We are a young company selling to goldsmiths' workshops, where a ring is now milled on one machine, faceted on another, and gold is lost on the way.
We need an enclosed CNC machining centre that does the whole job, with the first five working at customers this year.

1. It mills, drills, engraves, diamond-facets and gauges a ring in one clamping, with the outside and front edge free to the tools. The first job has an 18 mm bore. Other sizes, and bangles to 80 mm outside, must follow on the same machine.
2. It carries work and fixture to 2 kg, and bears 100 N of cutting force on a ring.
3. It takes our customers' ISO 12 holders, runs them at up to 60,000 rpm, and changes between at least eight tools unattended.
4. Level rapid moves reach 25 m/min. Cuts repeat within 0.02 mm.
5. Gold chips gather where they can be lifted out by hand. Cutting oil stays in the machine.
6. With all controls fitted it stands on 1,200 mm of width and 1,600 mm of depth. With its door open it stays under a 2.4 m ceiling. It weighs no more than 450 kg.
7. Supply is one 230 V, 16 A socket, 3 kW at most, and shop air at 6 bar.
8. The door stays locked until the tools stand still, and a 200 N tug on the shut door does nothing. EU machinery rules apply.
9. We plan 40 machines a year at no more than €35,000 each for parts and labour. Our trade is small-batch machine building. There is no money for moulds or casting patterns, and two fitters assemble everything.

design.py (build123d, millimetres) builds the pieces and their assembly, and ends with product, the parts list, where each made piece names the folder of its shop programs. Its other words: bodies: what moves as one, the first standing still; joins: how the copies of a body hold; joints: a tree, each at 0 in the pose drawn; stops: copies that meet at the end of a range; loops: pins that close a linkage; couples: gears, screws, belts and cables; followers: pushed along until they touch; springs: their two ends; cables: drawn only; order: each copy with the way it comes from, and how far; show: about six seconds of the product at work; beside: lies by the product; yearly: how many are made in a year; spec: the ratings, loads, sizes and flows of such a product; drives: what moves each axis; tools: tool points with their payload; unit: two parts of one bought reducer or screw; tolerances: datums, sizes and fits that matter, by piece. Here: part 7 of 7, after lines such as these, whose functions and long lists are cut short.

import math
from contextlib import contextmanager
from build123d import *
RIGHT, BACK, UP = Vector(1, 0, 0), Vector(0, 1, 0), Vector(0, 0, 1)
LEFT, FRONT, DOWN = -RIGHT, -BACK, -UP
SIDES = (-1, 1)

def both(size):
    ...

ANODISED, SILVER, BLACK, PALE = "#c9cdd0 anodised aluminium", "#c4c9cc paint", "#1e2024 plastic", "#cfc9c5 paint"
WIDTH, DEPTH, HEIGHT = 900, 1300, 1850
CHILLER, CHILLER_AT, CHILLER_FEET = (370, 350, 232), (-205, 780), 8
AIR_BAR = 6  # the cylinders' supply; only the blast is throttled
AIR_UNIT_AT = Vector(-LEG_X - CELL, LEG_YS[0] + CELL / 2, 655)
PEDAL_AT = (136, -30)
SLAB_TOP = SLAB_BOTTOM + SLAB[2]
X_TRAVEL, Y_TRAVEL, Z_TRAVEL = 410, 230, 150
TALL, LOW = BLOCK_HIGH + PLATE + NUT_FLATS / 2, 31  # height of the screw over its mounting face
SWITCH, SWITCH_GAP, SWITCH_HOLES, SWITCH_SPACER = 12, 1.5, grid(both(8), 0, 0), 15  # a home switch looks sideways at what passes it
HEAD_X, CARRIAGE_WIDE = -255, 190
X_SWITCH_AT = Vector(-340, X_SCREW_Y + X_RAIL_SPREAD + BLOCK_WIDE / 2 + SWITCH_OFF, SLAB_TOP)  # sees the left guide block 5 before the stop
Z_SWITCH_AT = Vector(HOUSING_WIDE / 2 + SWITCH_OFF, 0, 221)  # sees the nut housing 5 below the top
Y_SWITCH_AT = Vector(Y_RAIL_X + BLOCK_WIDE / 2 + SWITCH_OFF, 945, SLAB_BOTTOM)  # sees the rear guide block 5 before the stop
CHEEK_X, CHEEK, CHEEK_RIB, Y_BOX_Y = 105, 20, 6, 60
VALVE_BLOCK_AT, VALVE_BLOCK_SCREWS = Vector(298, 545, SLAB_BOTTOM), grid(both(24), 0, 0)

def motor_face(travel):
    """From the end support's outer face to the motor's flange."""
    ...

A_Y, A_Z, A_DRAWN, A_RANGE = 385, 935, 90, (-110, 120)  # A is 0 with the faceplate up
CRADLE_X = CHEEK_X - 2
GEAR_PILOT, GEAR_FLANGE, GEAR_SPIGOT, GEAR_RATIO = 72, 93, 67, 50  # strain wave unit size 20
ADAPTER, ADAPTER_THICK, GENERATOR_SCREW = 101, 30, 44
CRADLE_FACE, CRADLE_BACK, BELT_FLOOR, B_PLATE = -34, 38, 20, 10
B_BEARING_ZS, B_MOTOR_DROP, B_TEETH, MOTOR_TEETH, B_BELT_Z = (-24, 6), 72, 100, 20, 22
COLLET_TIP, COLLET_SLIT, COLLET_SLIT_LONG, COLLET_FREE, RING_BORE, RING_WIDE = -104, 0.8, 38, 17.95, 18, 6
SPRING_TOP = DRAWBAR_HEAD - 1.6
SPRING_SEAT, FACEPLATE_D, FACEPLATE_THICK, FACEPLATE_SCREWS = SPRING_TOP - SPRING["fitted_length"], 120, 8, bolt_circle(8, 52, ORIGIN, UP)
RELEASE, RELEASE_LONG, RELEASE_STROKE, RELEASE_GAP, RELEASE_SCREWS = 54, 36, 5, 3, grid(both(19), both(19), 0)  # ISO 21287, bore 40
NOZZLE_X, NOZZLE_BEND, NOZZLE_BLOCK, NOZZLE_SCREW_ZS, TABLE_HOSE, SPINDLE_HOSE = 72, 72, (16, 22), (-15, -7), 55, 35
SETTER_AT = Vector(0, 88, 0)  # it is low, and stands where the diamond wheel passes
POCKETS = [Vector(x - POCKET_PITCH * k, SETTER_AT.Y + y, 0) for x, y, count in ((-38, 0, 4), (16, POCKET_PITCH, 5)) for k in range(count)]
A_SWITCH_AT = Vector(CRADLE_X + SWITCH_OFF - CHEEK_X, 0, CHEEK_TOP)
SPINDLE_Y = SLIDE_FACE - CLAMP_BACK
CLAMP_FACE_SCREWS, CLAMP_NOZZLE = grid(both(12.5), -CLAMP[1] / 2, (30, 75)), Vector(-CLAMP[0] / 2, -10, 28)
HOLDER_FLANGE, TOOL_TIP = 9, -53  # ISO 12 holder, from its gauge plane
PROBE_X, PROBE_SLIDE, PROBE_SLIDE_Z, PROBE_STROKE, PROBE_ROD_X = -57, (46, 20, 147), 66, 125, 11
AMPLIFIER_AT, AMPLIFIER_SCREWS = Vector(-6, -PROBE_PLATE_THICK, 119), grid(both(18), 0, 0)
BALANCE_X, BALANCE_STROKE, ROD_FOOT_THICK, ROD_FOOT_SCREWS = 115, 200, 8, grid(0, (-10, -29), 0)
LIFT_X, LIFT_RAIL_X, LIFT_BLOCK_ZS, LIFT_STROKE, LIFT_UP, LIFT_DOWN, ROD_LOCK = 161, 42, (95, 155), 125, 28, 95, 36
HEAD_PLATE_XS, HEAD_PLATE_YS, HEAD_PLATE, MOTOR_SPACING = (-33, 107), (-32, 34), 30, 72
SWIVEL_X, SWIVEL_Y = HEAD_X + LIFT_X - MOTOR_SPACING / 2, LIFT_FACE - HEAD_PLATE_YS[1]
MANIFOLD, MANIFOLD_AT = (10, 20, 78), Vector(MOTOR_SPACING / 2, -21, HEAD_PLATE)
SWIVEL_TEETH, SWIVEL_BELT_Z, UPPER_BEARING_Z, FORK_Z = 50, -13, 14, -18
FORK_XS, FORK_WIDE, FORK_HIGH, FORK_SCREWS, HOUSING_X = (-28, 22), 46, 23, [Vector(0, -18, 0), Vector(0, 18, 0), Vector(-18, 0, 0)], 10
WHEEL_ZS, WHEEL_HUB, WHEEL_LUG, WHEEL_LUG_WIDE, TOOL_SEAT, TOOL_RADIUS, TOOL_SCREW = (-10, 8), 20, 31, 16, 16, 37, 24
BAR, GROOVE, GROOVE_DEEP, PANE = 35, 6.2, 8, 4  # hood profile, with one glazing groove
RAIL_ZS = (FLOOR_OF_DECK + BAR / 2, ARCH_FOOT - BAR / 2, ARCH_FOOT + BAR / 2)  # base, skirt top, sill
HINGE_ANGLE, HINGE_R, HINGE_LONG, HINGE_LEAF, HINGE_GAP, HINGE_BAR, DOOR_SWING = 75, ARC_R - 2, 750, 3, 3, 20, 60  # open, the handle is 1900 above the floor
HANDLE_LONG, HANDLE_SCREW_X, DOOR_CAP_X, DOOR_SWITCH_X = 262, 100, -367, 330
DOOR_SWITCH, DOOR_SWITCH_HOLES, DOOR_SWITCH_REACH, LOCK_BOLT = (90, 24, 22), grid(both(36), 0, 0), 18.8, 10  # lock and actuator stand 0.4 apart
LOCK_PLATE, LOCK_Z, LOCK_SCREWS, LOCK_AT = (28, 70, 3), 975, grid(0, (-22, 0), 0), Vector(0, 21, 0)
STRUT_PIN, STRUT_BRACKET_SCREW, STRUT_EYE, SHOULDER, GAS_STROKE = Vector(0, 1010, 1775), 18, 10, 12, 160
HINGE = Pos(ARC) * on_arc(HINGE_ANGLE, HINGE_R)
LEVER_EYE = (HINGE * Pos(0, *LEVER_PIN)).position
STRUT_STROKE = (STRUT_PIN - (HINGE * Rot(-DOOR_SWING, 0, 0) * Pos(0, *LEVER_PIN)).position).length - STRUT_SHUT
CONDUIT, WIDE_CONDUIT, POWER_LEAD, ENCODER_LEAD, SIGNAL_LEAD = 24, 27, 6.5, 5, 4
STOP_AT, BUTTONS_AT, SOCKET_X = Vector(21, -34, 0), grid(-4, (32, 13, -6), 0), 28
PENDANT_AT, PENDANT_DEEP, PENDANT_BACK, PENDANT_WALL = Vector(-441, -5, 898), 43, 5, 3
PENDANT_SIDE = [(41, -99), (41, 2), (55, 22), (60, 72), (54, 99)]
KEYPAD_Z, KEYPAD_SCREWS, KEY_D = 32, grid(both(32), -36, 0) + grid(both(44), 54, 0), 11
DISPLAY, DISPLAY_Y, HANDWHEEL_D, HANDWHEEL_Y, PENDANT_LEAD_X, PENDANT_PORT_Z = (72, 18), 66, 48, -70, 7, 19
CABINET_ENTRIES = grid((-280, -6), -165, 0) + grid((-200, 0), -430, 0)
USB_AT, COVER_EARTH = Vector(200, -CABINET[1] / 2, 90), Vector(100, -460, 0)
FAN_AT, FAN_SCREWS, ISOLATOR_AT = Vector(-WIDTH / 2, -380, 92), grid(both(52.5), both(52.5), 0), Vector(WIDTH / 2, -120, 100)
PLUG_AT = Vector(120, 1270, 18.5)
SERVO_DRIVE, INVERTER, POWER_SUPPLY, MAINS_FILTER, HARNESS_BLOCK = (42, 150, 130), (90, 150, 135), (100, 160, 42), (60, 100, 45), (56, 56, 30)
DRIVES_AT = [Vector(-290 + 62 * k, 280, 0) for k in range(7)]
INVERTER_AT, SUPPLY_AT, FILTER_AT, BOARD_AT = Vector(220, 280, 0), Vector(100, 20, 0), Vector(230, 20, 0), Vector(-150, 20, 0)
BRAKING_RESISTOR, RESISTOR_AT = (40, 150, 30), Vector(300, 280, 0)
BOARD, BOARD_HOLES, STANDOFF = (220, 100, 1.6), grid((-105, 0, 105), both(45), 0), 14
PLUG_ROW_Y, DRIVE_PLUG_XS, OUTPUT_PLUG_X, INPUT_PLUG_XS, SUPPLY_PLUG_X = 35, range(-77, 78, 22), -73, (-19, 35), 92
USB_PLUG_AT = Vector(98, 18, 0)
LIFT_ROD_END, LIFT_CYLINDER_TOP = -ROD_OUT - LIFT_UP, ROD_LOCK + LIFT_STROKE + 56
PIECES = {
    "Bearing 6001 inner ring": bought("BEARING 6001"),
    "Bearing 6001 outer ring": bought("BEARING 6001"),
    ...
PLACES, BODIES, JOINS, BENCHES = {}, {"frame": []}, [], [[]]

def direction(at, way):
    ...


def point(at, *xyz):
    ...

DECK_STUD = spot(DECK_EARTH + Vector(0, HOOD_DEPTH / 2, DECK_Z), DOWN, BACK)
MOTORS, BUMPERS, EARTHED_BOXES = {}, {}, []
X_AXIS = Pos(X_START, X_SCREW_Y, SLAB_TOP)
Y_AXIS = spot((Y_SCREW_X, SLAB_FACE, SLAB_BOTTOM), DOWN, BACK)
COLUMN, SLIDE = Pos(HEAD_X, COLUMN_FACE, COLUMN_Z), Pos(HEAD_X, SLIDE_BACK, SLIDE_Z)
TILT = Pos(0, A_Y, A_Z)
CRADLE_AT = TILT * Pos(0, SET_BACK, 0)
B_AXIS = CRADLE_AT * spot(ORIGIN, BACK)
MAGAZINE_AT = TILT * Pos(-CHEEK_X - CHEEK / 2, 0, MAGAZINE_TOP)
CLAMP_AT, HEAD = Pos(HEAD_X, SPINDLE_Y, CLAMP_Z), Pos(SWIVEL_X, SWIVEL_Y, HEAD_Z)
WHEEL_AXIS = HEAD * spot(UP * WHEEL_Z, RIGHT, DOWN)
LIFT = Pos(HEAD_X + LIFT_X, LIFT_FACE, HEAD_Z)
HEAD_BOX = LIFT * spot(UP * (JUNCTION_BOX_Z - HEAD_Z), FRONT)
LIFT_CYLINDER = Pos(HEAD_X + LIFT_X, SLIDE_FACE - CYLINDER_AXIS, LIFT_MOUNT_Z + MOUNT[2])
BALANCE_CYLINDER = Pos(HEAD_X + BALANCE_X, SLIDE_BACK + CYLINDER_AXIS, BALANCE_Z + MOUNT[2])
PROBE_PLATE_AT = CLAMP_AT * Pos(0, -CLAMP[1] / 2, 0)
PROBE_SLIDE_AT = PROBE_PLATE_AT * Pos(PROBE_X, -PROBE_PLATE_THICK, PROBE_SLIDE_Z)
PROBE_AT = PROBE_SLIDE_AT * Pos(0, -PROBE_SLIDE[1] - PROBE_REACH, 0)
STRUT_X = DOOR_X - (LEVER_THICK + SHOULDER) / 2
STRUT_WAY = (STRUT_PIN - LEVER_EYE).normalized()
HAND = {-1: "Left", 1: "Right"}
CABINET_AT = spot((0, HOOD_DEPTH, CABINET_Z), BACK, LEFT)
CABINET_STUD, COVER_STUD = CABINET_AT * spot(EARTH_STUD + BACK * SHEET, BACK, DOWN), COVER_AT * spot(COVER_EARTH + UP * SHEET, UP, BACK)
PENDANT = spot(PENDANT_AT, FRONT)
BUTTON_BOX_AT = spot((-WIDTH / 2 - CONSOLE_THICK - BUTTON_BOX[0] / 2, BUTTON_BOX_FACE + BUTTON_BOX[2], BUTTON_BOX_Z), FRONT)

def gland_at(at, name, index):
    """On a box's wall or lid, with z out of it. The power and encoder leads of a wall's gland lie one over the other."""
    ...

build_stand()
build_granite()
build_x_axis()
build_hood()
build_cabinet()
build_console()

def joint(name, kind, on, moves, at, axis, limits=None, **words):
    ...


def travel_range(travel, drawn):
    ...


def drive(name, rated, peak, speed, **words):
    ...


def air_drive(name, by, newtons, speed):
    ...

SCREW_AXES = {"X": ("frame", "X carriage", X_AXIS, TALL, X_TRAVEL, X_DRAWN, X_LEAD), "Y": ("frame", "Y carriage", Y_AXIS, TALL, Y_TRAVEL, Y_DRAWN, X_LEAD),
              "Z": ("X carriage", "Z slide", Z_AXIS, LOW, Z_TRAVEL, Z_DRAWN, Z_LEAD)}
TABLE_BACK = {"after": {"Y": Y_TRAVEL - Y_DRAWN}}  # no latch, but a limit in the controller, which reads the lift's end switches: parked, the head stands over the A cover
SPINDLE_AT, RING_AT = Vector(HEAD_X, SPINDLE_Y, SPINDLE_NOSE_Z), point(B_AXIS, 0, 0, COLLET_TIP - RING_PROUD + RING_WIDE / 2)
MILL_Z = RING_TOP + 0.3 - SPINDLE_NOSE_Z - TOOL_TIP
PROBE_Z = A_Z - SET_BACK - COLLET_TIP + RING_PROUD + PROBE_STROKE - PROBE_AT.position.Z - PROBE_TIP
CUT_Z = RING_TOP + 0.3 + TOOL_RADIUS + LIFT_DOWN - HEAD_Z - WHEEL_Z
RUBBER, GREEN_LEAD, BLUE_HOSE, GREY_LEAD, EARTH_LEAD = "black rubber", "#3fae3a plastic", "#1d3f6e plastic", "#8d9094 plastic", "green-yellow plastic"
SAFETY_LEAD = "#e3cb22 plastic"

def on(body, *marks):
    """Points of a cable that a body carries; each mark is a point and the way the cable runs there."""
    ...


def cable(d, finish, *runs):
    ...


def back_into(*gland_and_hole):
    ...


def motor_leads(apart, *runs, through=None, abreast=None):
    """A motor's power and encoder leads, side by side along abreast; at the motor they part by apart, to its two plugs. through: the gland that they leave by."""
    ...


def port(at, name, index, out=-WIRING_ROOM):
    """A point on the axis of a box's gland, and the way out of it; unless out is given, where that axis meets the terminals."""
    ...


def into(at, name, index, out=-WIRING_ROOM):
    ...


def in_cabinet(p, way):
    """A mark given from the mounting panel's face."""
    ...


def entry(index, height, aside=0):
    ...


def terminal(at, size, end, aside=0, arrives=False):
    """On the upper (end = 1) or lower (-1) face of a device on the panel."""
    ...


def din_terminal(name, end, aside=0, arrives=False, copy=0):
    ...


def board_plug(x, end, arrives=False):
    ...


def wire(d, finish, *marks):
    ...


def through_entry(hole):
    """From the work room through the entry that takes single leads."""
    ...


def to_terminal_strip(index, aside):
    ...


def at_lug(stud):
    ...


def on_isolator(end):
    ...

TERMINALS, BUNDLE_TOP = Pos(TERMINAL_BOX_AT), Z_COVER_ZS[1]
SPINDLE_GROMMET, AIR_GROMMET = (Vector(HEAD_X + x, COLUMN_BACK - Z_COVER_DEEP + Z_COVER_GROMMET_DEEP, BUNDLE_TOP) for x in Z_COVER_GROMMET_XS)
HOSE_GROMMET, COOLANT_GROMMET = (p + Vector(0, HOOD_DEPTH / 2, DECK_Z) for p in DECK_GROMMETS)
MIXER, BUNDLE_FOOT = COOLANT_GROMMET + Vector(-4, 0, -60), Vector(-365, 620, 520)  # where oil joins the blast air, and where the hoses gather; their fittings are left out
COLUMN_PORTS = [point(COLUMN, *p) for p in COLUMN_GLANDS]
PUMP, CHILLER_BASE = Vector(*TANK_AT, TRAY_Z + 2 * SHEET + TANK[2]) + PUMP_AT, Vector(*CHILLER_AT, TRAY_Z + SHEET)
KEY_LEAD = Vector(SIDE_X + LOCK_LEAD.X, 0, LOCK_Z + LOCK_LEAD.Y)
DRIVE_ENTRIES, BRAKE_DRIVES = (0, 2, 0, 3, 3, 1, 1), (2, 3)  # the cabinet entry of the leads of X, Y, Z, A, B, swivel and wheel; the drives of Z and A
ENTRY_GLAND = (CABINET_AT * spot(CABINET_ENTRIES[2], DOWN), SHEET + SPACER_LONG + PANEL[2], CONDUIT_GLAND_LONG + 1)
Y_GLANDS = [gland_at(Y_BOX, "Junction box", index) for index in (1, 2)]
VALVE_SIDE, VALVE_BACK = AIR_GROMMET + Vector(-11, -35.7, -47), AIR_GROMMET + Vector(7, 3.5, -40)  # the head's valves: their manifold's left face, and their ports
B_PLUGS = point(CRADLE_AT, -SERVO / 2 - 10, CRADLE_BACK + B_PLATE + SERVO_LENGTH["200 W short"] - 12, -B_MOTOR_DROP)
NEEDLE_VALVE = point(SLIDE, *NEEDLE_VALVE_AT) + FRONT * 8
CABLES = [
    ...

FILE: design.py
    cable(9, RUBBER, on("X carriage", (SPINDLE_GROMMET + Vector(-6, 3, -20), UP), (SPINDLE_GROMMET + Vector(-6, 3, 5), UP), ((-338, 385, 1550), (-0.7, -1, 0))),
          on("Z slide", ((-388, 346, 1460), DOWN), (NEEDLE_VALVE + Vector(-42, 0, 44), DOWN), (NEEDLE_VALVE + Vector(-8, 0, 8), RIGHT))),
    cable(6, BLUE_HOSE, on("Z slide", (NEEDLE_VALVE + DOWN * 8, DOWN), (point(CLAMP_AT, *CLAMP_NOZZLE) + Vector(-NOZZLE_BLOCK[0] / 2, 0, 15), DOWN))),
    cable(3, RUBBER, on("probe", (PROBE_AT.position + UP * 76, UP), ((-324, 258, 1345), UP)), on("Z slide", ((-302, 260, 1386), RIGHT), ((-276, 274, 1340), DOWN), (point(PROBE_PLATE_AT, *AMPLIFIER_AT) + Vector(-12, -9, 18), DOWN))),
    cable(4, RUBBER, on("Z slide", (point(PROBE_PLATE_AT, *AMPLIFIER_AT) + Vector(12, -9, 18), UP), ((-250, 276, 1440), UP)), on("X carriage", ((-285, 390, 1545), (-0.3, 1, 0)), (SPINDLE_GROMMET + Vector(0, 10, 5), DOWN), (SPINDLE_GROMMET + Vector(0, 10, -20), DOWN),
          (COLUMN_PORTS[0] + Vector(0, -18, 9), BACK), (COLUMN_PORTS[0] + Vector(0, 5, 9), BACK))),
    *[cable(4, finish, on("X carriage", (VALVE_SIDE + UP * y, LEFT), (VALVE_SIDE + Vector(-84, 0, y), LEFT), (SPINDLE_GROMMET + Vector(x, y, -20), UP), (SPINDLE_GROMMET + Vector(x, y, 5), UP), ((-322 + x, 365, 1530 + y), (-0.3, -1, 0))),
            on("Z slide", ((-352, 258 - y, 1440), DOWN), ((-352, 280 + y, PROBE_SLIDE_AT.position.Z + z + 22), DOWN), (point(PROBE_SLIDE_AT, -PROBE_SLIDE[0] / 2, -10, z), RIGHT)))
      for x, y, z, finish in ((-9, -5, 138, BLUE_HOSE), (-7, 7, 9, BLUE_HOSE), (-10, 1, 110, GREY_LEAD))],  # the grey lead is that of the probe slide's end switches
    cable(4, RUBBER, on("X carriage", (AIR_GROMMET + Vector(10, 0, -20), UP), (AIR_GROMMET + Vector(10, 0, 5), UP), ((-160, 355, 1568), (0.3, -1, 0))),
          on("head", ((-125, 245, 1460), DOWN), ((-100, 297, 1320), (0.15, 0, -1)), (point(HEAD, *MANIFOLD_AT) + Vector(0, -18, 36), DOWN))),
    cable(4, GREY_LEAD, on("X carriage", (COLUMN_PORTS[1] + Vector(0, 5, 11), FRONT), (COLUMN_PORTS[1] + Vector(0, -39, 11), FRONT))),
    *[cable(4, BLUE_HOSE, on("X carriage", (VALVE_BACK + LEFT * (3 * x), BACK), (AIR_GROMMET + Vector(7 - x, 7 + x, -12), UP), (AIR_GROMMET + Vector(7 - x, 7 + x, 5), UP), ((-165 + 8 * x, 447 - 4 * x, 1568 - 2 * x), RIGHT)), on("Z slide", (top, DOWN)))
      for x, top in ((0, point(BALANCE_CYLINDER, 0, 0, BALANCE_STROKE + 56)), (4, point(LIFT_CYLINDER, 0, 0, LIFT_CYLINDER_TOP)))],
    *[cable(4, BLUE_HOSE, on("X carriage", (AIR_GROMMET + Vector(x, -10, -20), UP), (AIR_GROMMET + Vector(x, -10, 5), UP), ((-160, 412 + y, 1556), (1, -0.6, 0))),
            on("Z slide", (point(LIFT_CYLINDER, -22, y, LIFT_CYLINDER_TOP), DOWN), (point(LIFT_CYLINDER, -22, y, z + 12), DOWN), (point(LIFT_CYLINDER, -10, y, z), RIGHT)))
      for x, y, z in ((-2, 0, ROD_LOCK + 10), (-6, -5, ROD_LOCK / 2))],  # to raise the head, and to free its rod lock
    cable(3, GREY_LEAD, on("X carriage", (AIR_GROMMET + Vector(3, -10, -20), UP), (AIR_GROMMET + Vector(3, -10, 5), UP), ((-135, 410, 1560), (1, -0.4, 0))),
          on("Z slide", (point(LIFT_CYLINDER, 14, 0, LIFT_CYLINDER_TOP + 10), DOWN), (point(LIFT_CYLINDER, 14, 0, LIFT_CYLINDER_TOP - 20), DOWN))),
    cable(3, GREY_LEAD, on("Z slide", (point(LIFT_CYLINDER, 14, 0, ROD_LOCK + 36), UP), (point(LIFT_CYLINDER, 14, 0, LIFT_CYLINDER_TOP - 40), UP))),
    *[lead for side, index in zip(SIDES, (1, 2)) for x in [LIFT.position.X] for lead in motor_leads(FRONT, on(
        "head", ((x + side * 104, 344, 1312), DOWN), ((x + side * 98, 372, 1262), DOWN), ((x + side * 86, 354, 1236), (-side * 0.5, -1, 0)), ((x + side * 72, SWIVEL_Y, 1268), UP),
        ((x + side * 72, SWIVEL_Y, 1296), UP)), through=[gland_at(HEAD_BOX, "Junction box", index)])],
    *motor_leads(BACK, on("X carriage", (COLUMN_PORTS[0] + BACK * 5, FRONT), (COLUMN_PORTS[0] + FRONT * 18, FRONT), ((-318, 452, 1446), UP), ((-295, 452, 1460), RIGHT))),
    cable(4, GREY_LEAD, on("X carriage", (point(COLUMN, *Z_SWITCH_AT) + Vector(0, -SWITCH_SPACER - 6, 13), UP), ((-210, 462, 1300), UP), ((-204, 462, 1400), UP), (COLUMN_PORTS[1] + Vector(0, -18, -11), BACK), (COLUMN_PORTS[1] + Vector(0, 5, -11), BACK))),
    # on and under the slab
    *motor_leads(UP, on("frame", (point(X_AXIS, motor_face(X_TRAVEL) + 73, 40, TALL), FRONT)), through=[gland_at(TERMINALS, "Terminal box", 2)]),
    wire(4, GREY_LEAD, (X_SWITCH_AT + Vector(13, 0, 4), RIGHT), ((-280, 712, SLAB_TOP + 4), RIGHT), ((150, 712, SLAB_TOP + 4), RIGHT), into(TERMINALS, "Terminal box", 3, 22), into(TERMINALS, "Terminal box", 3)),
    *motor_leads(UP, on("frame", ((262, 1000, 930), (0, -1, 0.6)), (point(Y_AXIS, motor_face(Y_TRAVEL) + 73, 40, TALL), LEFT)), through=ENTRY_GLAND),
    wire(4, GREY_LEAD, (Y_SWITCH_AT + Vector(0, 13, -4), BACK), ((125, 1010, 960), (0.4, 0.6, -1)), *through_entry(3)),
    wire(4, GREY_LEAD, (VALVE_BLOCK_AT + Vector(0, 40, -19), BACK), ((290, 950, 890), BACK), *through_entry(2)),
    wire(4, GREY_LEAD, ((DOOR_SWITCH_X + DOOR_SWITCH[0] / 2, BAR + 11, RAIL_ZS[2]), RIGHT), ((402, 80, 790), (0, 1, -0.6)), ((402, 200, 742), BACK), ((402, 990, 742), BACK),
         ((300, 1020, 800), (-1, 0, 0.5)), *through_entry(4)),
    wire(3, GREY_LEAD, (KEY_LEAD + FRONT * LOCK_PLATE[2], BACK), (KEY_LEAD + BACK * (BAR + 2), BACK), ((412, 60, 930), DOWN), ((DOOR_SWITCH_X + DOOR_SWITCH[0] / 2, BAR + 11, RAIL_ZS[2] + 10), LEFT)),
    *motor_leads(RIGHT, on("Y carriage", ((-98, 808, 905), DOWN), ((-170, 640, 835), (-0.6, -1, 0)), ((-270, 421, 875), UP), ((-270, 421, 920), UP)), through=Y_GLANDS[:1]),
    *motor_leads(UP, on("Y carriage", ((98, 808, 905), DOWN), ((30, 700, 865), (-0.6, -1, 0)), ((-66, 600, 880), (-0.2, -1, -0.2)), ((-70, 546, 780), DOWN), ((-72, 508, 684), FRONT)),
                 on("cradle", ((-74, 482, 780), UP), (B_PLUGS + Vector(-32, 0, -32), UP), (B_PLUGS, RIGHT)), through=Y_GLANDS[1:], abreast=LEFT),
    cable(SIGNAL_LEAD, GREY_LEAD, on("Y carriage", (point(TILT, *A_SWITCH_AT) + Vector(CHEEK_X, 13, 4), BACK), ((98, 480, 962), (0, 1, -0.4)), ((96, 593, 895), BACK), ((97, 760, 935), BACK), *back_into(Y_GLANDS[1], 2))),
    cable(SIGNAL_LEAD, GREY_LEAD, on("Y carriage", (point(MAGAZINE_AT, *SETTER_AT) + Vector(8, 0, 3), RIGHT), ((-94, 473, 957), DOWN), ((-92, 510, 925), (0, 1, -0.4)), ((-96, 593, 895), BACK), ((-97, 760, 935), BACK),
                                     *back_into(Y_GLANDS[0], 3))),
    cable(SIGNAL_LEAD, GREY_LEAD, on("cradle", (point(B_AXIS, RELEASE / 2, 0, CRADLE_BACK + B_PLATE + 28), RIGHT), ((54, 484, 890), DOWN)),
          on("Y carriage", ((54, 520, 790), BACK), ((68, 593, 896), BACK), ((96, 700, 890), BACK), ((98, 836, 915), UP), *back_into(Y_GLANDS[1], 3))),
    *[cable(3, EARTH_LEAD, on(body, (point(earth, 14, 0, 3.7), direction(earth, RIGHT)), (point(earth, 24, 9.5, 8), direction(earth, BACK)))) for body, earth in EARTHED_BOXES],
    cable(4, BLUE_HOSE, on("frame", (VALVE_BLOCK_AT + Vector(15, -48, -42), FRONT), ((270, 470, 860), (-0.6, 0.4, -1)), ((190, 535, 715), LEFT)), on("Y carriage", ((72, 540, 830), (-0.2, -0.2, 1))),
          on("cradle", ((64, 490, 925), (0, -1, 0.6)), (point(B_AXIS, RELEASE / 2, 0, CRADLE_BACK + B_PLATE + 18), LEFT))),
    wire(4, BLUE_HOSE, (VALVE_BLOCK_AT + Vector(-15, -48, -42), FRONT), ((255, 480, 880), (-0.3, 0.6, -1)), ((255, 720, 770), BACK), ((0, 940, 755), LEFT), (COOLANT_GROMMET + Vector(4, 7, 15), DOWN), (COOLANT_GROMMET + Vector(4, 7, -40), DOWN), (MIXER, DOWN)),
    *[cable(6, RUBBER, on("frame", (MIXER + BACK * (4 * side), UP), (COOLANT_GROMMET + Vector(-4, 4 * side, 15), UP), (slack, (1, -1, -0.1)), (turn_at, way)),
            on("Y carriage", ((side * 86, 570, 892), FRONT), ((side * 88, 520, 800), DOWN), ((side * 86, 440, 668), FRONT)),
            on("cradle", ((side * NOZZLE_X, 360, 790), UP), (point(CRADLE_AT, side * NOZZLE_X, CRADLE_FACE - NOZZLE_BLOCK[0] / 2, -NOZZLE_BLOCK[1]), UP)))
      for side, slack, turn_at, way in ((-1, (-245, 690, 775), (-140, 612, 762), (1, 0, 0.5)), (1, (-110, 765, 772), (80, 700, 780), (0.3, -1, 1)))],
    # under the deck
    wire(14, RUBBER, (PUMP + Vector(-18, 0, 60), UP), ((-305, 420, 485), (-0.4, 1, 0.2)), ((-315, 580, 540), (0.3, 1, 0.3)), (MIXER, UP)),
    wire(6, RUBBER, (MIXER, DOWN), ((-270, 660, 560), (-1, -0.6, -0.3)), (BUNDLE_FOOT, (-1, -0.3, -0.2))),
    wire(9, RUBBER, (PUMP + Vector(0, -48, 22), FRONT), (PUMP + Vector(30, -78, 22), RIGHT), (PUMP + Vector(62, -40, 30), BACK), (PUMP + Vector(50, 35, 50), (-0.5, 1, 0.3)), (PUMP + Vector(-10, 85, 66), (-1, 1, 0.4)), ((-330, 470, 475), (-0.1, 1, 0.3)), ((-300, 900, 600), (0.1, 1, 0.2)), *to_terminal_strip(2, 52)),
    wire(9, RUBBER, (CHILLER_BASE + Vector(0, CHILLER[1] / 2, 60), BACK), ((-260, 1120, 420), (-0.2, 0.3, 1)), *to_terminal_strip(3, 40)),
    *[wire(9, RUBBER, (CHILLER_BASE + Vector(x, y, CHILLER_FEET + CHILLER[2] + 22), UP), (BUNDLE_FOOT + Vector(104, -22, z - 28), (0, -1, 0.25)), (BUNDLE_FOOT + Vector(48, -78, z - 14), (-1, 0, 0.15)),
           (BUNDLE_FOOT + UP * z, (0.5, 1, 0.2))) for x, y, z in ((-75, -100, -5), (-140, 40, 5))],
    *[wire(d, RUBBER, (AIR_UNIT_AT + Vector(x, 68, 0), BACK), ((x - 416, 350, 540), (0.2, 1, -0.6)), ((x - 396, 500, 440), (0.3, 1, 0)), (BUNDLE_FOOT, (0.5, 1, 0.2))) for d, x in ((8, -30), (6, -16))],  # past the dump valve, and through it
    wire(6, BLUE_HOSE, (BUNDLE_FOOT + DOWN * 12, (0.5, 1, 0.2)), (COOLANT_GROMMET + Vector(6, 0, -60), UP), (COOLANT_GROMMET + Vector(6, 0, 15), UP), ((0, 960, 760), RIGHT), ((300, 760, 800), (0, -1, 0.4)), (VALVE_BLOCK_AT + Vector(0, -12, -42), FRONT)),
    wire(4, GREY_LEAD, (AIR_UNIT_AT + Vector(-44, 10, 0), LEFT), (AIR_UNIT_AT + Vector(-58, 50, -4), BACK), ((-440, 400, 640), BACK), ((-440, 1080, 640), BACK), *to_terminal_strip(4, 28)),
    wire(4, SAFETY_LEAD, (AIR_UNIT_AT + Vector(-26, 62, 30), BACK), ((-450, 400, 650), BACK), ((-450, 1080, 650), BACK), *to_terminal_strip(7, 22)),
    cable(4, GREY_LEAD, on("pendant", (point(PENDANT, 0, PENDANT_SIDE[-1][1] - 18, PENDANT_PORT_Z), DOWN), (point(PENDANT, 0, 50, KEYPAD_Z), FRONT))),
    cable(8, GREEN_LEAD, on("pendant", (point(PENDANT, 14, -50, KEYPAD_Z), BACK), (point(PENDANT, 12, -78, 16), DOWN), (point(PENDANT, PENDANT_LEAD_X, -PENDANT_SIDE[-1][1], PENDANT_PORT_Z), DOWN), ((-430, -24, 760), (0.1, 0, -1))),
          on("frame", ((-411, -5, 480), DOWN), ((-420, 20, 255), (-0.1, 0.2, -1)), ((-442, 110, 175), BACK), ((-442, 190, 290), UP), ((-453, 125, 465), (-0.1, -0.6, 1)), into(BUTTON_BOX_AT, "Button box", 0, 110), into(BUTTON_BOX_AT, "Button box", 0, 70))),
    *[wire(1.6, GREY_LEAD, (point(BUTTON_BOX_AT, p.X + x, p.Y, z), BACK), (point(BUTTON_BOX_AT, p.X + x, p.Y + aside, 21), BACK))
      for p, z, aside, poles in [(STOP_AT, 28, 1, (-3, -1, 1, 3))] + [(p, 46, -8, both(2)) for p in BUTTONS_AT] for x in poles],
    *[wire(1.6, GREY_LEAD, into(BUTTON_BOX_AT, "Button box", 0, 70), (port(BUTTON_BOX_AT, "Button box", 0, -7)[0] + RIGHT * x, UP), (point(BUTTON_BOX_AT, 23 + x, -41, 20), (-0.3, 1, 0.5)))
      for x in (-3, -1, 1, 3)],  # the pendant's lead goes on from the socket as four twisted pairs
    wire(8, RUBBER, (point(BUTTON_BOX_AT, 27, -20, 20), RIGHT), port(BUTTON_BOX_AT, "Button box", 1, -9), port(BUTTON_BOX_AT, "Button box", 1, 20), ((-462, 250, 740), (0, 1, -0.6)), ((-440, 460, 660), BACK), ((-440, 1080, 660), BACK), *to_terminal_strip(5, 16)),
    wire(10, RUBBER, ((PEDAL_AT[0], PEDAL_AT[1] + 246, 30), BACK), ((180, 265, 45), RIGHT), ((305, 140, 70), (0.5, -1, 0.3)), ((324, 88, 162), UP), ((324, 80, 370), UP), ((319, 140, 547), (0, 0.8, 1)), ((315, 330, 620), (0, 1, 0.1)),
         ((312, 1050, 655), BACK), *to_terminal_strip(1, -52)),
    # in the cabinet
    wire(10, RUBBER, (PLUG_AT + RIGHT * 62, RIGHT), ((440, 1230, 6), (1, -1, 0)), ((430, 1120, 150), UP), ((420, 1120, 600), UP), *to_terminal_strip(0, -40)),
    wire(8, GREY_LEAD, din_terminal("Terminal strip", 1, -48), in_cabinet((-100, -230, 140), RIGHT), in_cabinet((340, -230, 140), RIGHT), (on_isolator(-1), UP)),
    wire(4, EARTH_LEAD, din_terminal("Terminal strip", -1, 0), in_cabinet((-100, -490, 10), FRONT), at_lug(CABINET_STUD)),
    wire(4, EARTH_LEAD, din_terminal("Terminal strip", -1, 8), in_cabinet((-80, -380, 110), UP), at_lug(COVER_STUD)),
    wire(5, EARTH_LEAD, (at_lug(DECK_STUD)[0], BACK), ((160, 1120, 700), BACK), *to_terminal_strip(6, -8)),
    wire(5, RUBBER, (point(CABINET_AT, *USB_AT) + UP * 14, UP), in_cabinet((200, -420, 130), BACK), in_cabinet((-40, -60, 90), BACK), in_cabinet(BOARD_AT + USB_PLUG_AT + UP * (STANDOFF + 8), DOWN)),
    wire(8, GREY_LEAD, (on_isolator(1), UP), in_cabinet((350, -80, 110), LEFT), in_cabinet((220, -180, 110), FRONT), din_terminal("Breaker", 1, arrives=True)),
    wire(8, GREY_LEAD, din_terminal("Breaker", -1), in_cabinet((270, -340, 30), BACK), terminal(FILTER_AT, MAINS_FILTER, -1, 18, True)),
    wire(8, GREY_LEAD, terminal(FILTER_AT, MAINS_FILTER, 1, 18), in_cabinet((282, 104, 32), RIGHT), in_cabinet((316, 70, 40), FRONT), din_terminal("Contactor", 1, 8, True)),
    wire(6, GREY_LEAD, terminal(FILTER_AT, MAINS_FILTER, 1, -18), terminal(SUPPLY_AT, POWER_SUPPLY, 1, 30, True)),
    wire(8, GREY_LEAD, din_terminal("Contactor", -1, -6), din_terminal("Contactor", -1, -2, True, 1)),
    wire(8, GREY_LEAD, din_terminal("Contactor", 1, 8, copy=1), in_cabinet((340, -140, 60), BACK), in_cabinet((340, 340, 60), BACK), terminal(INVERTER_AT, INVERTER, 1, 20, True)),
    wire(6, GREY_LEAD, terminal(INVERTER_AT, INVERTER, -1, 36), terminal(RESISTOR_AT, BRAKING_RESISTOR, -1, 12, True)),
    wire(6, GREY_LEAD, terminal(FILTER_AT, MAINS_FILTER, 1, 0), in_cabinet((175, 40, 60), FRONT), in_cabinet((60, -130, 90), LEFT), din_terminal("Terminal strip", 1, 58, True)),  # for the chiller
    *[wire(6, GREY_LEAD, terminal(a, SERVO_DRIVE, 1, -12), terminal(b, SERVO_DRIVE, 1, 12, True)) for a, b in zip([INVERTER_AT] + DRIVES_AT[::-1], DRIVES_AT[::-1])],
    *[wire(d, RUBBER, entry(index, HARNESS_BLOCK[2], 5 * side), in_cabinet((at.X + 14 * side, -80, 75 + 6 * k), BACK), terminal(at, SERVO_DRIVE, -1, 14 * side, True)) for k, (index, at) in enumerate(zip(DRIVE_ENTRIES, DRIVES_AT))
      for side, d in zip(SIDES, (POWER_LEAD, ENCODER_LEAD))],
    wire(8, RUBBER, entry(0, HARNESS_BLOCK[2]), in_cabinet((-100, -110, 130), RIGHT), terminal(INVERTER_AT, INVERTER, -1, 20, True)),
    *[wire(5, GREY_LEAD, board_plug(x, 1), terminal(at, SERVO_DRIVE, -1, 0, True)) for x, at in zip(DRIVE_PLUG_XS, DRIVES_AT + [INVERTER_AT])],
    wire(5, "#c8232f plastic", terminal(SUPPLY_AT, POWER_SUPPLY, -1, -36), in_cabinet((10, -100, 50), LEFT), board_plug(SUPPLY_PLUG_X, -1, True)),
    wire(4, "#c8232f plastic", terminal(SUPPLY_AT, POWER_SUPPLY, -1, -24), din_terminal("Safety relay", 1, -5, True)),
    *[wire(1.6, finish, terminal(SUPPLY_AT, POWER_SUPPLY, -1, 24 + x), in_cabinet((-300, -260 - x, 40), LEFT), in_cabinet((-430 + x, FAN_AT.Y + 60, 60), FRONT)) for x, finish in ((-1, "#c8232f plastic"), (1, BLACK))],
    *[wire(3, SAFETY_LEAD, din_terminal(a, 1, x), din_terminal(b, 1, to, True, copy)) for a, x, b, to, copy in (
        ("Safety relay", 0, "Door relay", -4, 0), ("Door relay", 4, "Standstill monitor", 0, 0), ("Door relay", -8, "Brake relays", 3, 0), ("Safety relay", 4, "Contactor", -10, 0), ("Safety relay", 8, "Contactor", -10, 1))],
    wire(4, SAFETY_LEAD, din_terminal("Door relay", 1, 0), in_cabinet((20, 60, 70), BACK), terminal(INVERTER_AT, INVERTER, -1, -24, True)),  # safe torque off, and run
    *[wire(3, SAFETY_LEAD, terminal(a, SERVO_DRIVE, -1, -19), terminal(b, SERVO_DRIVE, -1, 19, True)) for a, b in zip([INVERTER_AT] + DRIVES_AT[::-1], DRIVES_AT[::-1])],
    *[wire(4, SAFETY_LEAD, din_terminal("Standstill monitor", 1, x), in_cabinet((60 + 4 * x, -60, 100), BACK), terminal(at, SERVO_DRIVE, -1, 10, True)) for x, at in ((-6, DRIVES_AT[-1]), (6, INVERTER_AT))],
    *[wire(4, GREY_LEAD, terminal(DRIVES_AT[k], SERVO_DRIVE, -1, 7), in_cabinet((DRIVES_AT[k].X, -90, 110), FRONT), din_terminal("Brake relays", 1, -3, True)) for k in BRAKE_DRIVES],
    *[wire(4, GREY_LEAD, din_terminal("Brake relays", -1, x), in_cabinet(CABINET_ENTRIES[index] + Vector(0, 7, HARNESS_BLOCK[2]), DOWN)) for index, x in ((0, -3), (3, 3))],
    *[wire(4, SAFETY_LEAD, din_terminal(name, -1, 6), din_terminal("Terminal strip", -1, x, True)) for name, x in (("Safety relay", 60), ("Door relay", 46), ("Standstill monitor", 34))],
    *[wire(7, GREY_LEAD, din_terminal("Terminal strip", 1, 0.6 * x), board_plug(x, -1, True)) for x in (OUTPUT_PLUG_X, *INPUT_PLUG_XS)],
    wire(4, GREY_LEAD, entry(2, HARNESS_BLOCK[2], -7), din_terminal("Door relay", -1, -6, True)),
    *[wire(4, GREY_LEAD, entry(index, HARNESS_BLOCK[2], 7), din_terminal("Terminal strip", end, x, True)) for index, end, x in ((0, 1, -55), (2, -1, -28), (3, -1, -14))],
]

# These pairs are aligned and screwed tight at assembly; then the reamer goes through both at once, and the pins are driven.
DOWELLED = [*[["Column", name] for name in ("X base", "Left rail bar", "Right rail bar", "Z end support", "Z motor bracket")],
            ["Y plate", "Left cheek"], ["Y plate", "Right cheek"], ["Z slide", "Spindle clamp"]]

product = {
    "name": "Jewellery machining centre",
    "yearly": 40,
    "pieces": PIECES,
    "bodies": BODIES,
    "joins": JOINS,

    "joints": [
        *[j for name, (on, moves, base, height, travel, drawn, _) in SCREW_AXES.items() for j in (
            joint(name, "slide", on, moves, point(base, 0, 0, height), direction(base, RIGHT), travel_range(travel, drawn), **(TABLE_BACK if name == "Z" else {})),
            joint(f"{name} screw", "hinge", on, f"{name} screw", point(base, 9, 0, height), direction(base, RIGHT)))],
        joint("spindle", "hinge", "Z slide", "spindle", SPINDLE_AT, DOWN),
        joint("probe", "slide", "Z slide", "probe", PROBE_AT.position, UP, [-PROBE_STROKE, 0]),
        joint("lift", "slide", "Z slide", "head", LIFT.position, UP, [-LIFT_DOWN, LIFT_UP], **TABLE_BACK),
        joint("swivel", "hinge", "head", "fork", HEAD.position, UP, [-180, 180]),
        joint("swivel motor", "hinge", "head", "swivel motor", point(HEAD, MOTOR_SPACING, 0, HEAD_PLATE), UP),
        joint("wheel", "hinge", "fork", "wheel", point(WHEEL_AXIS, 0, 0, HOUSING_X), LEFT),
        joint("wheel motor", "hinge", "fork", "wheel motor", point(HEAD, 0, 0, FORK_Z), UP),
        joint("A", "hinge", "Y carriage", "cradle", TILT.position, RIGHT, [a - A_DRAWN for a in A_RANGE]),
        joint("A motor", "hinge", "Y carriage", "A motor", point(TILT, -CRADLE_X - GENERATOR_SCREW, 0, 0), RIGHT),
        joint("B", "hinge", "cradle", "faceplate", CRADLE_AT.position, FRONT),
        joint("B motor", "hinge", "cradle", "B motor", point(CRADLE_AT, 0, CRADLE_BACK, -B_MOTOR_DROP), FRONT),
        joint("release", "slide", "cradle", "release piston", point(B_AXIS, 0, 0, CRADLE_BACK + B_PLATE), FRONT, [0, RELEASE_STROKE]),
        joint("drawbar", "slide", "faceplate", "drawbar", CRADLE_AT.position, FRONT, [0, RELEASE_STROKE - RELEASE_GAP]),
        joint("pendant", "slide", "frame", "pendant", PENDANT_AT, (FRONT + LEFT).normalized(), [0, 120], loose=True),  # it hangs before the door's edge, and is taken in hand first
        joint("door", "hinge", "frame", "door", HINGE.position, LEFT, [0, DOOR_SWING], holds_by=["Gas spring barrel-1", "Gas spring rod-1"], after={"pendant": 120}),
        *[j for side in SIDES for hand in [HAND[side].lower()] for j in (
            joint(f"{hand} strut pin", "hinge", "frame", f"{hand} barrel", STRUT_PIN + RIGHT * (side * STRUT_X), RIGHT),
            joint(f"{hand} strut", "slide", f"{hand} barrel", f"{hand} rod", STRUT_PIN + RIGHT * (side * STRUT_X), -STRUT_WAY, [0, STRUT_STROKE]))],
    ],
    "loops": [{"between": ["door", f"{HAND[side].lower()} rod"], "at": LEVER_EYE + RIGHT * (side * STRUT_X), "axis": RIGHT} for side in SIDES],
    "stops": [
        *[{"joint": name, "at": at, "between": [f"{name} ball nut-1", bumper]} for name, (*_, travel, drawn, _) in SCREW_AXES.items() for at, bumper in zip(travel_range(travel, drawn), BUMPERS[name])],
        {"joint": "lift", "at": -LIFT_DOWN, "between": ["Lift stop-1", "Stop anvil-1"]},
        {"joint": "lift", "at": LIFT_UP, "between": ["Lift rod-1", "Lift cylinder-1"]},
        *[{"joint": "probe", "at": at, "between": ["Probe rods-1", "Probe slide-1"]} for at in (-PROBE_STROKE, 0)],
        *[{"joint": "release", "at": at, "between": ["Release piston-1", "Release cylinder-1"]} for at in (0, RELEASE_STROKE)],
        {"joint": "door", "at": 0, "between": ["Door rail-1", "Door pad-1"]},
        {"joint": "door", "at": DOOR_SWING, "between": ["Gas spring rod-1", "Gas spring barrel-1"]},
    ],
    "couples": [
        *[{"follows": f"{name} screw", "drive": name, "ratio": -360 / lead, "between": [f"{name} ball screw-1", f"{name} ball nut-1"], "unit": True} for name, (*_, lead) in SCREW_AXES.items()],
        {"follows": "A motor", "drive": "A", "ratio": -GEAR_RATIO, "between": ["Wave generator-1", "Gear output-1"], "unit": True},
        {"follows": "B motor", "drive": "B", "between": ["B motor pulley-1", "B pulley-1"], "belt": "B belt-1"},
        {"follows": "swivel motor", "drive": "swivel", "between": ["Swivel motor pulley-1", "Swivel pulley-1"], "belt": "Swivel belt-1"},
        {"follows": "wheel motor", "drive": "wheel", "ratio": -1, "between": ["Wheel pulley-1", "Wheel pulley-2"], "belt": "Wheel belt-1"},  # round two idlers; turning the fork turns the wheel too
    ],
    "followers": [{"joint": "drawbar", "between": ["Drawbar-1", "Release piston-1"], "toward": -1}],
    "springs": [{"copy": "Drawbar spring-1", "from": ["faceplate", point(B_AXIS, 0, 0, SPRING_SEAT)], "to": ["drawbar", point(B_AXIS, 0, 0, SPRING_TOP)]}],
    "drives": [
        drive("X", 700, 2100, 500), drive("Y", 700, 2100, 500), drive("Z", 1400, 4200, 250, brake=True),
        drive("A", 24, 56, 396, brake=True), drive("B", 3, 9, 3000), drive("swivel", 1.5, 4.5, 7200),
        drive("wheel", 0.6, 1, 18000, **{"with": "swivel"}),  # the peak is what its 6 mm belt bears
        {"joint": "spindle", "by": ["Spindle-1", "Spindle rotor-1"], "rated": 0.19, "peak": 0.28, "speed": 360000},
        air_drive("lift", ["Lift cylinder-1", "Lift rod-1"], 100, 200), air_drive("probe", ["Probe slide-1", "Probe rods-1"], 60, 200),
        air_drive("release", ["Release cylinder-1", "Release piston-1"], 700, 50),
    ],
    "tools": [{"on": f"Cutter-{len(POCKETS)}", "at": SPINDLE_AT + UP * TOOL_TIP, "payload_kg": 0.1}, {"on": "Collet-1", "at": RING_AT, "payload_kg": 2},
              {"on": "Diamond wheel-1", "at": WHEEL_AXIS.position + DOWN * TOOL_RADIUS, "payload_kg": 0.05}],
    "tolerances": {"together": DOWELLED},
    "cables": CABLES,
    "order": BENCHES[0],
    "beside": ["Pedal base-1", "Pedal treadle-1", "Pedal cover-1", "Mains plug-1"],
    "show": [
        {"move": {"X": -HEAD_X, "Y": SPINDLE_Y - RING_AT.Y, "lift": LIFT_UP, "spindle": 720}, "seconds": 0.7},
        {"move": {"Z": MILL_Z, "spindle": 1800}, "seconds": 0.5},
        {"move": {"B": 360, "spindle": 5400}, "seconds": 1, "steady": True},
        {"move": {"Z": 0, "spindle": 6120}, "seconds": 0.4},
        {"move": {"X": -SWIVEL_X, "Y": SWIVEL_Y - RING_AT.Y, "swivel": -20, "wheel": 360}, "seconds": 0.5},
        {"move": {"lift": -LIFT_DOWN, "Z": CUT_Z, "wheel": 1080}, "seconds": 0.6},
        {"move": {"B": 720, "swivel": -100, "wheel": 3600}, "seconds": 1.1, "steady": True},
        {"move": {"lift": LIFT_UP, "Z": 0, "swivel": 0, "wheel": 3960}, "seconds": 0.6},
        {"move": {"X": -PROBE_AT.position.X, "Y": PROBE_AT.position.Y - A_Y - RING_BORE / 2 - 2.5, "A": -A_DRAWN}, "seconds": 0.8},
        {"move": {"probe": -PROBE_STROKE, "Z": PROBE_Z}, "seconds": 0.6},
        {"move": {"probe": 0, "Z": 0}, "seconds": 0.6},
        {"move": {"X": 0, "Y": 0, "A": 0, "lift": 0}, "seconds": 0.8},
    ],
    "spec": {"size": [None, None, HEIGHT], "grams": 400000, "volts": 230, "watts": 3000,
             "loads": [{"on": "Collet-1", "newtons": 100, "way": DOWN, "at": RING_AT}, {"on": "Handle-1", "newtons": 200, "way": FRONT},
                       *[{"in": cylinder, "bar": AIR_BAR} for cylinder in ("Lift cylinder-1", "Balance cylinder-1", "Probe slide-1", "Release cylinder-1")]],
             "flows": [{"of": "air", "bar": 0.5, "in": point(HEAD, *MANIFOLD_AT) + Vector(0, -6, 18), "out": point(HEAD, *MANIFOLD_AT) + Vector(0, -5, 1 - HEAD_PLATE), "bore": 2}]},
}
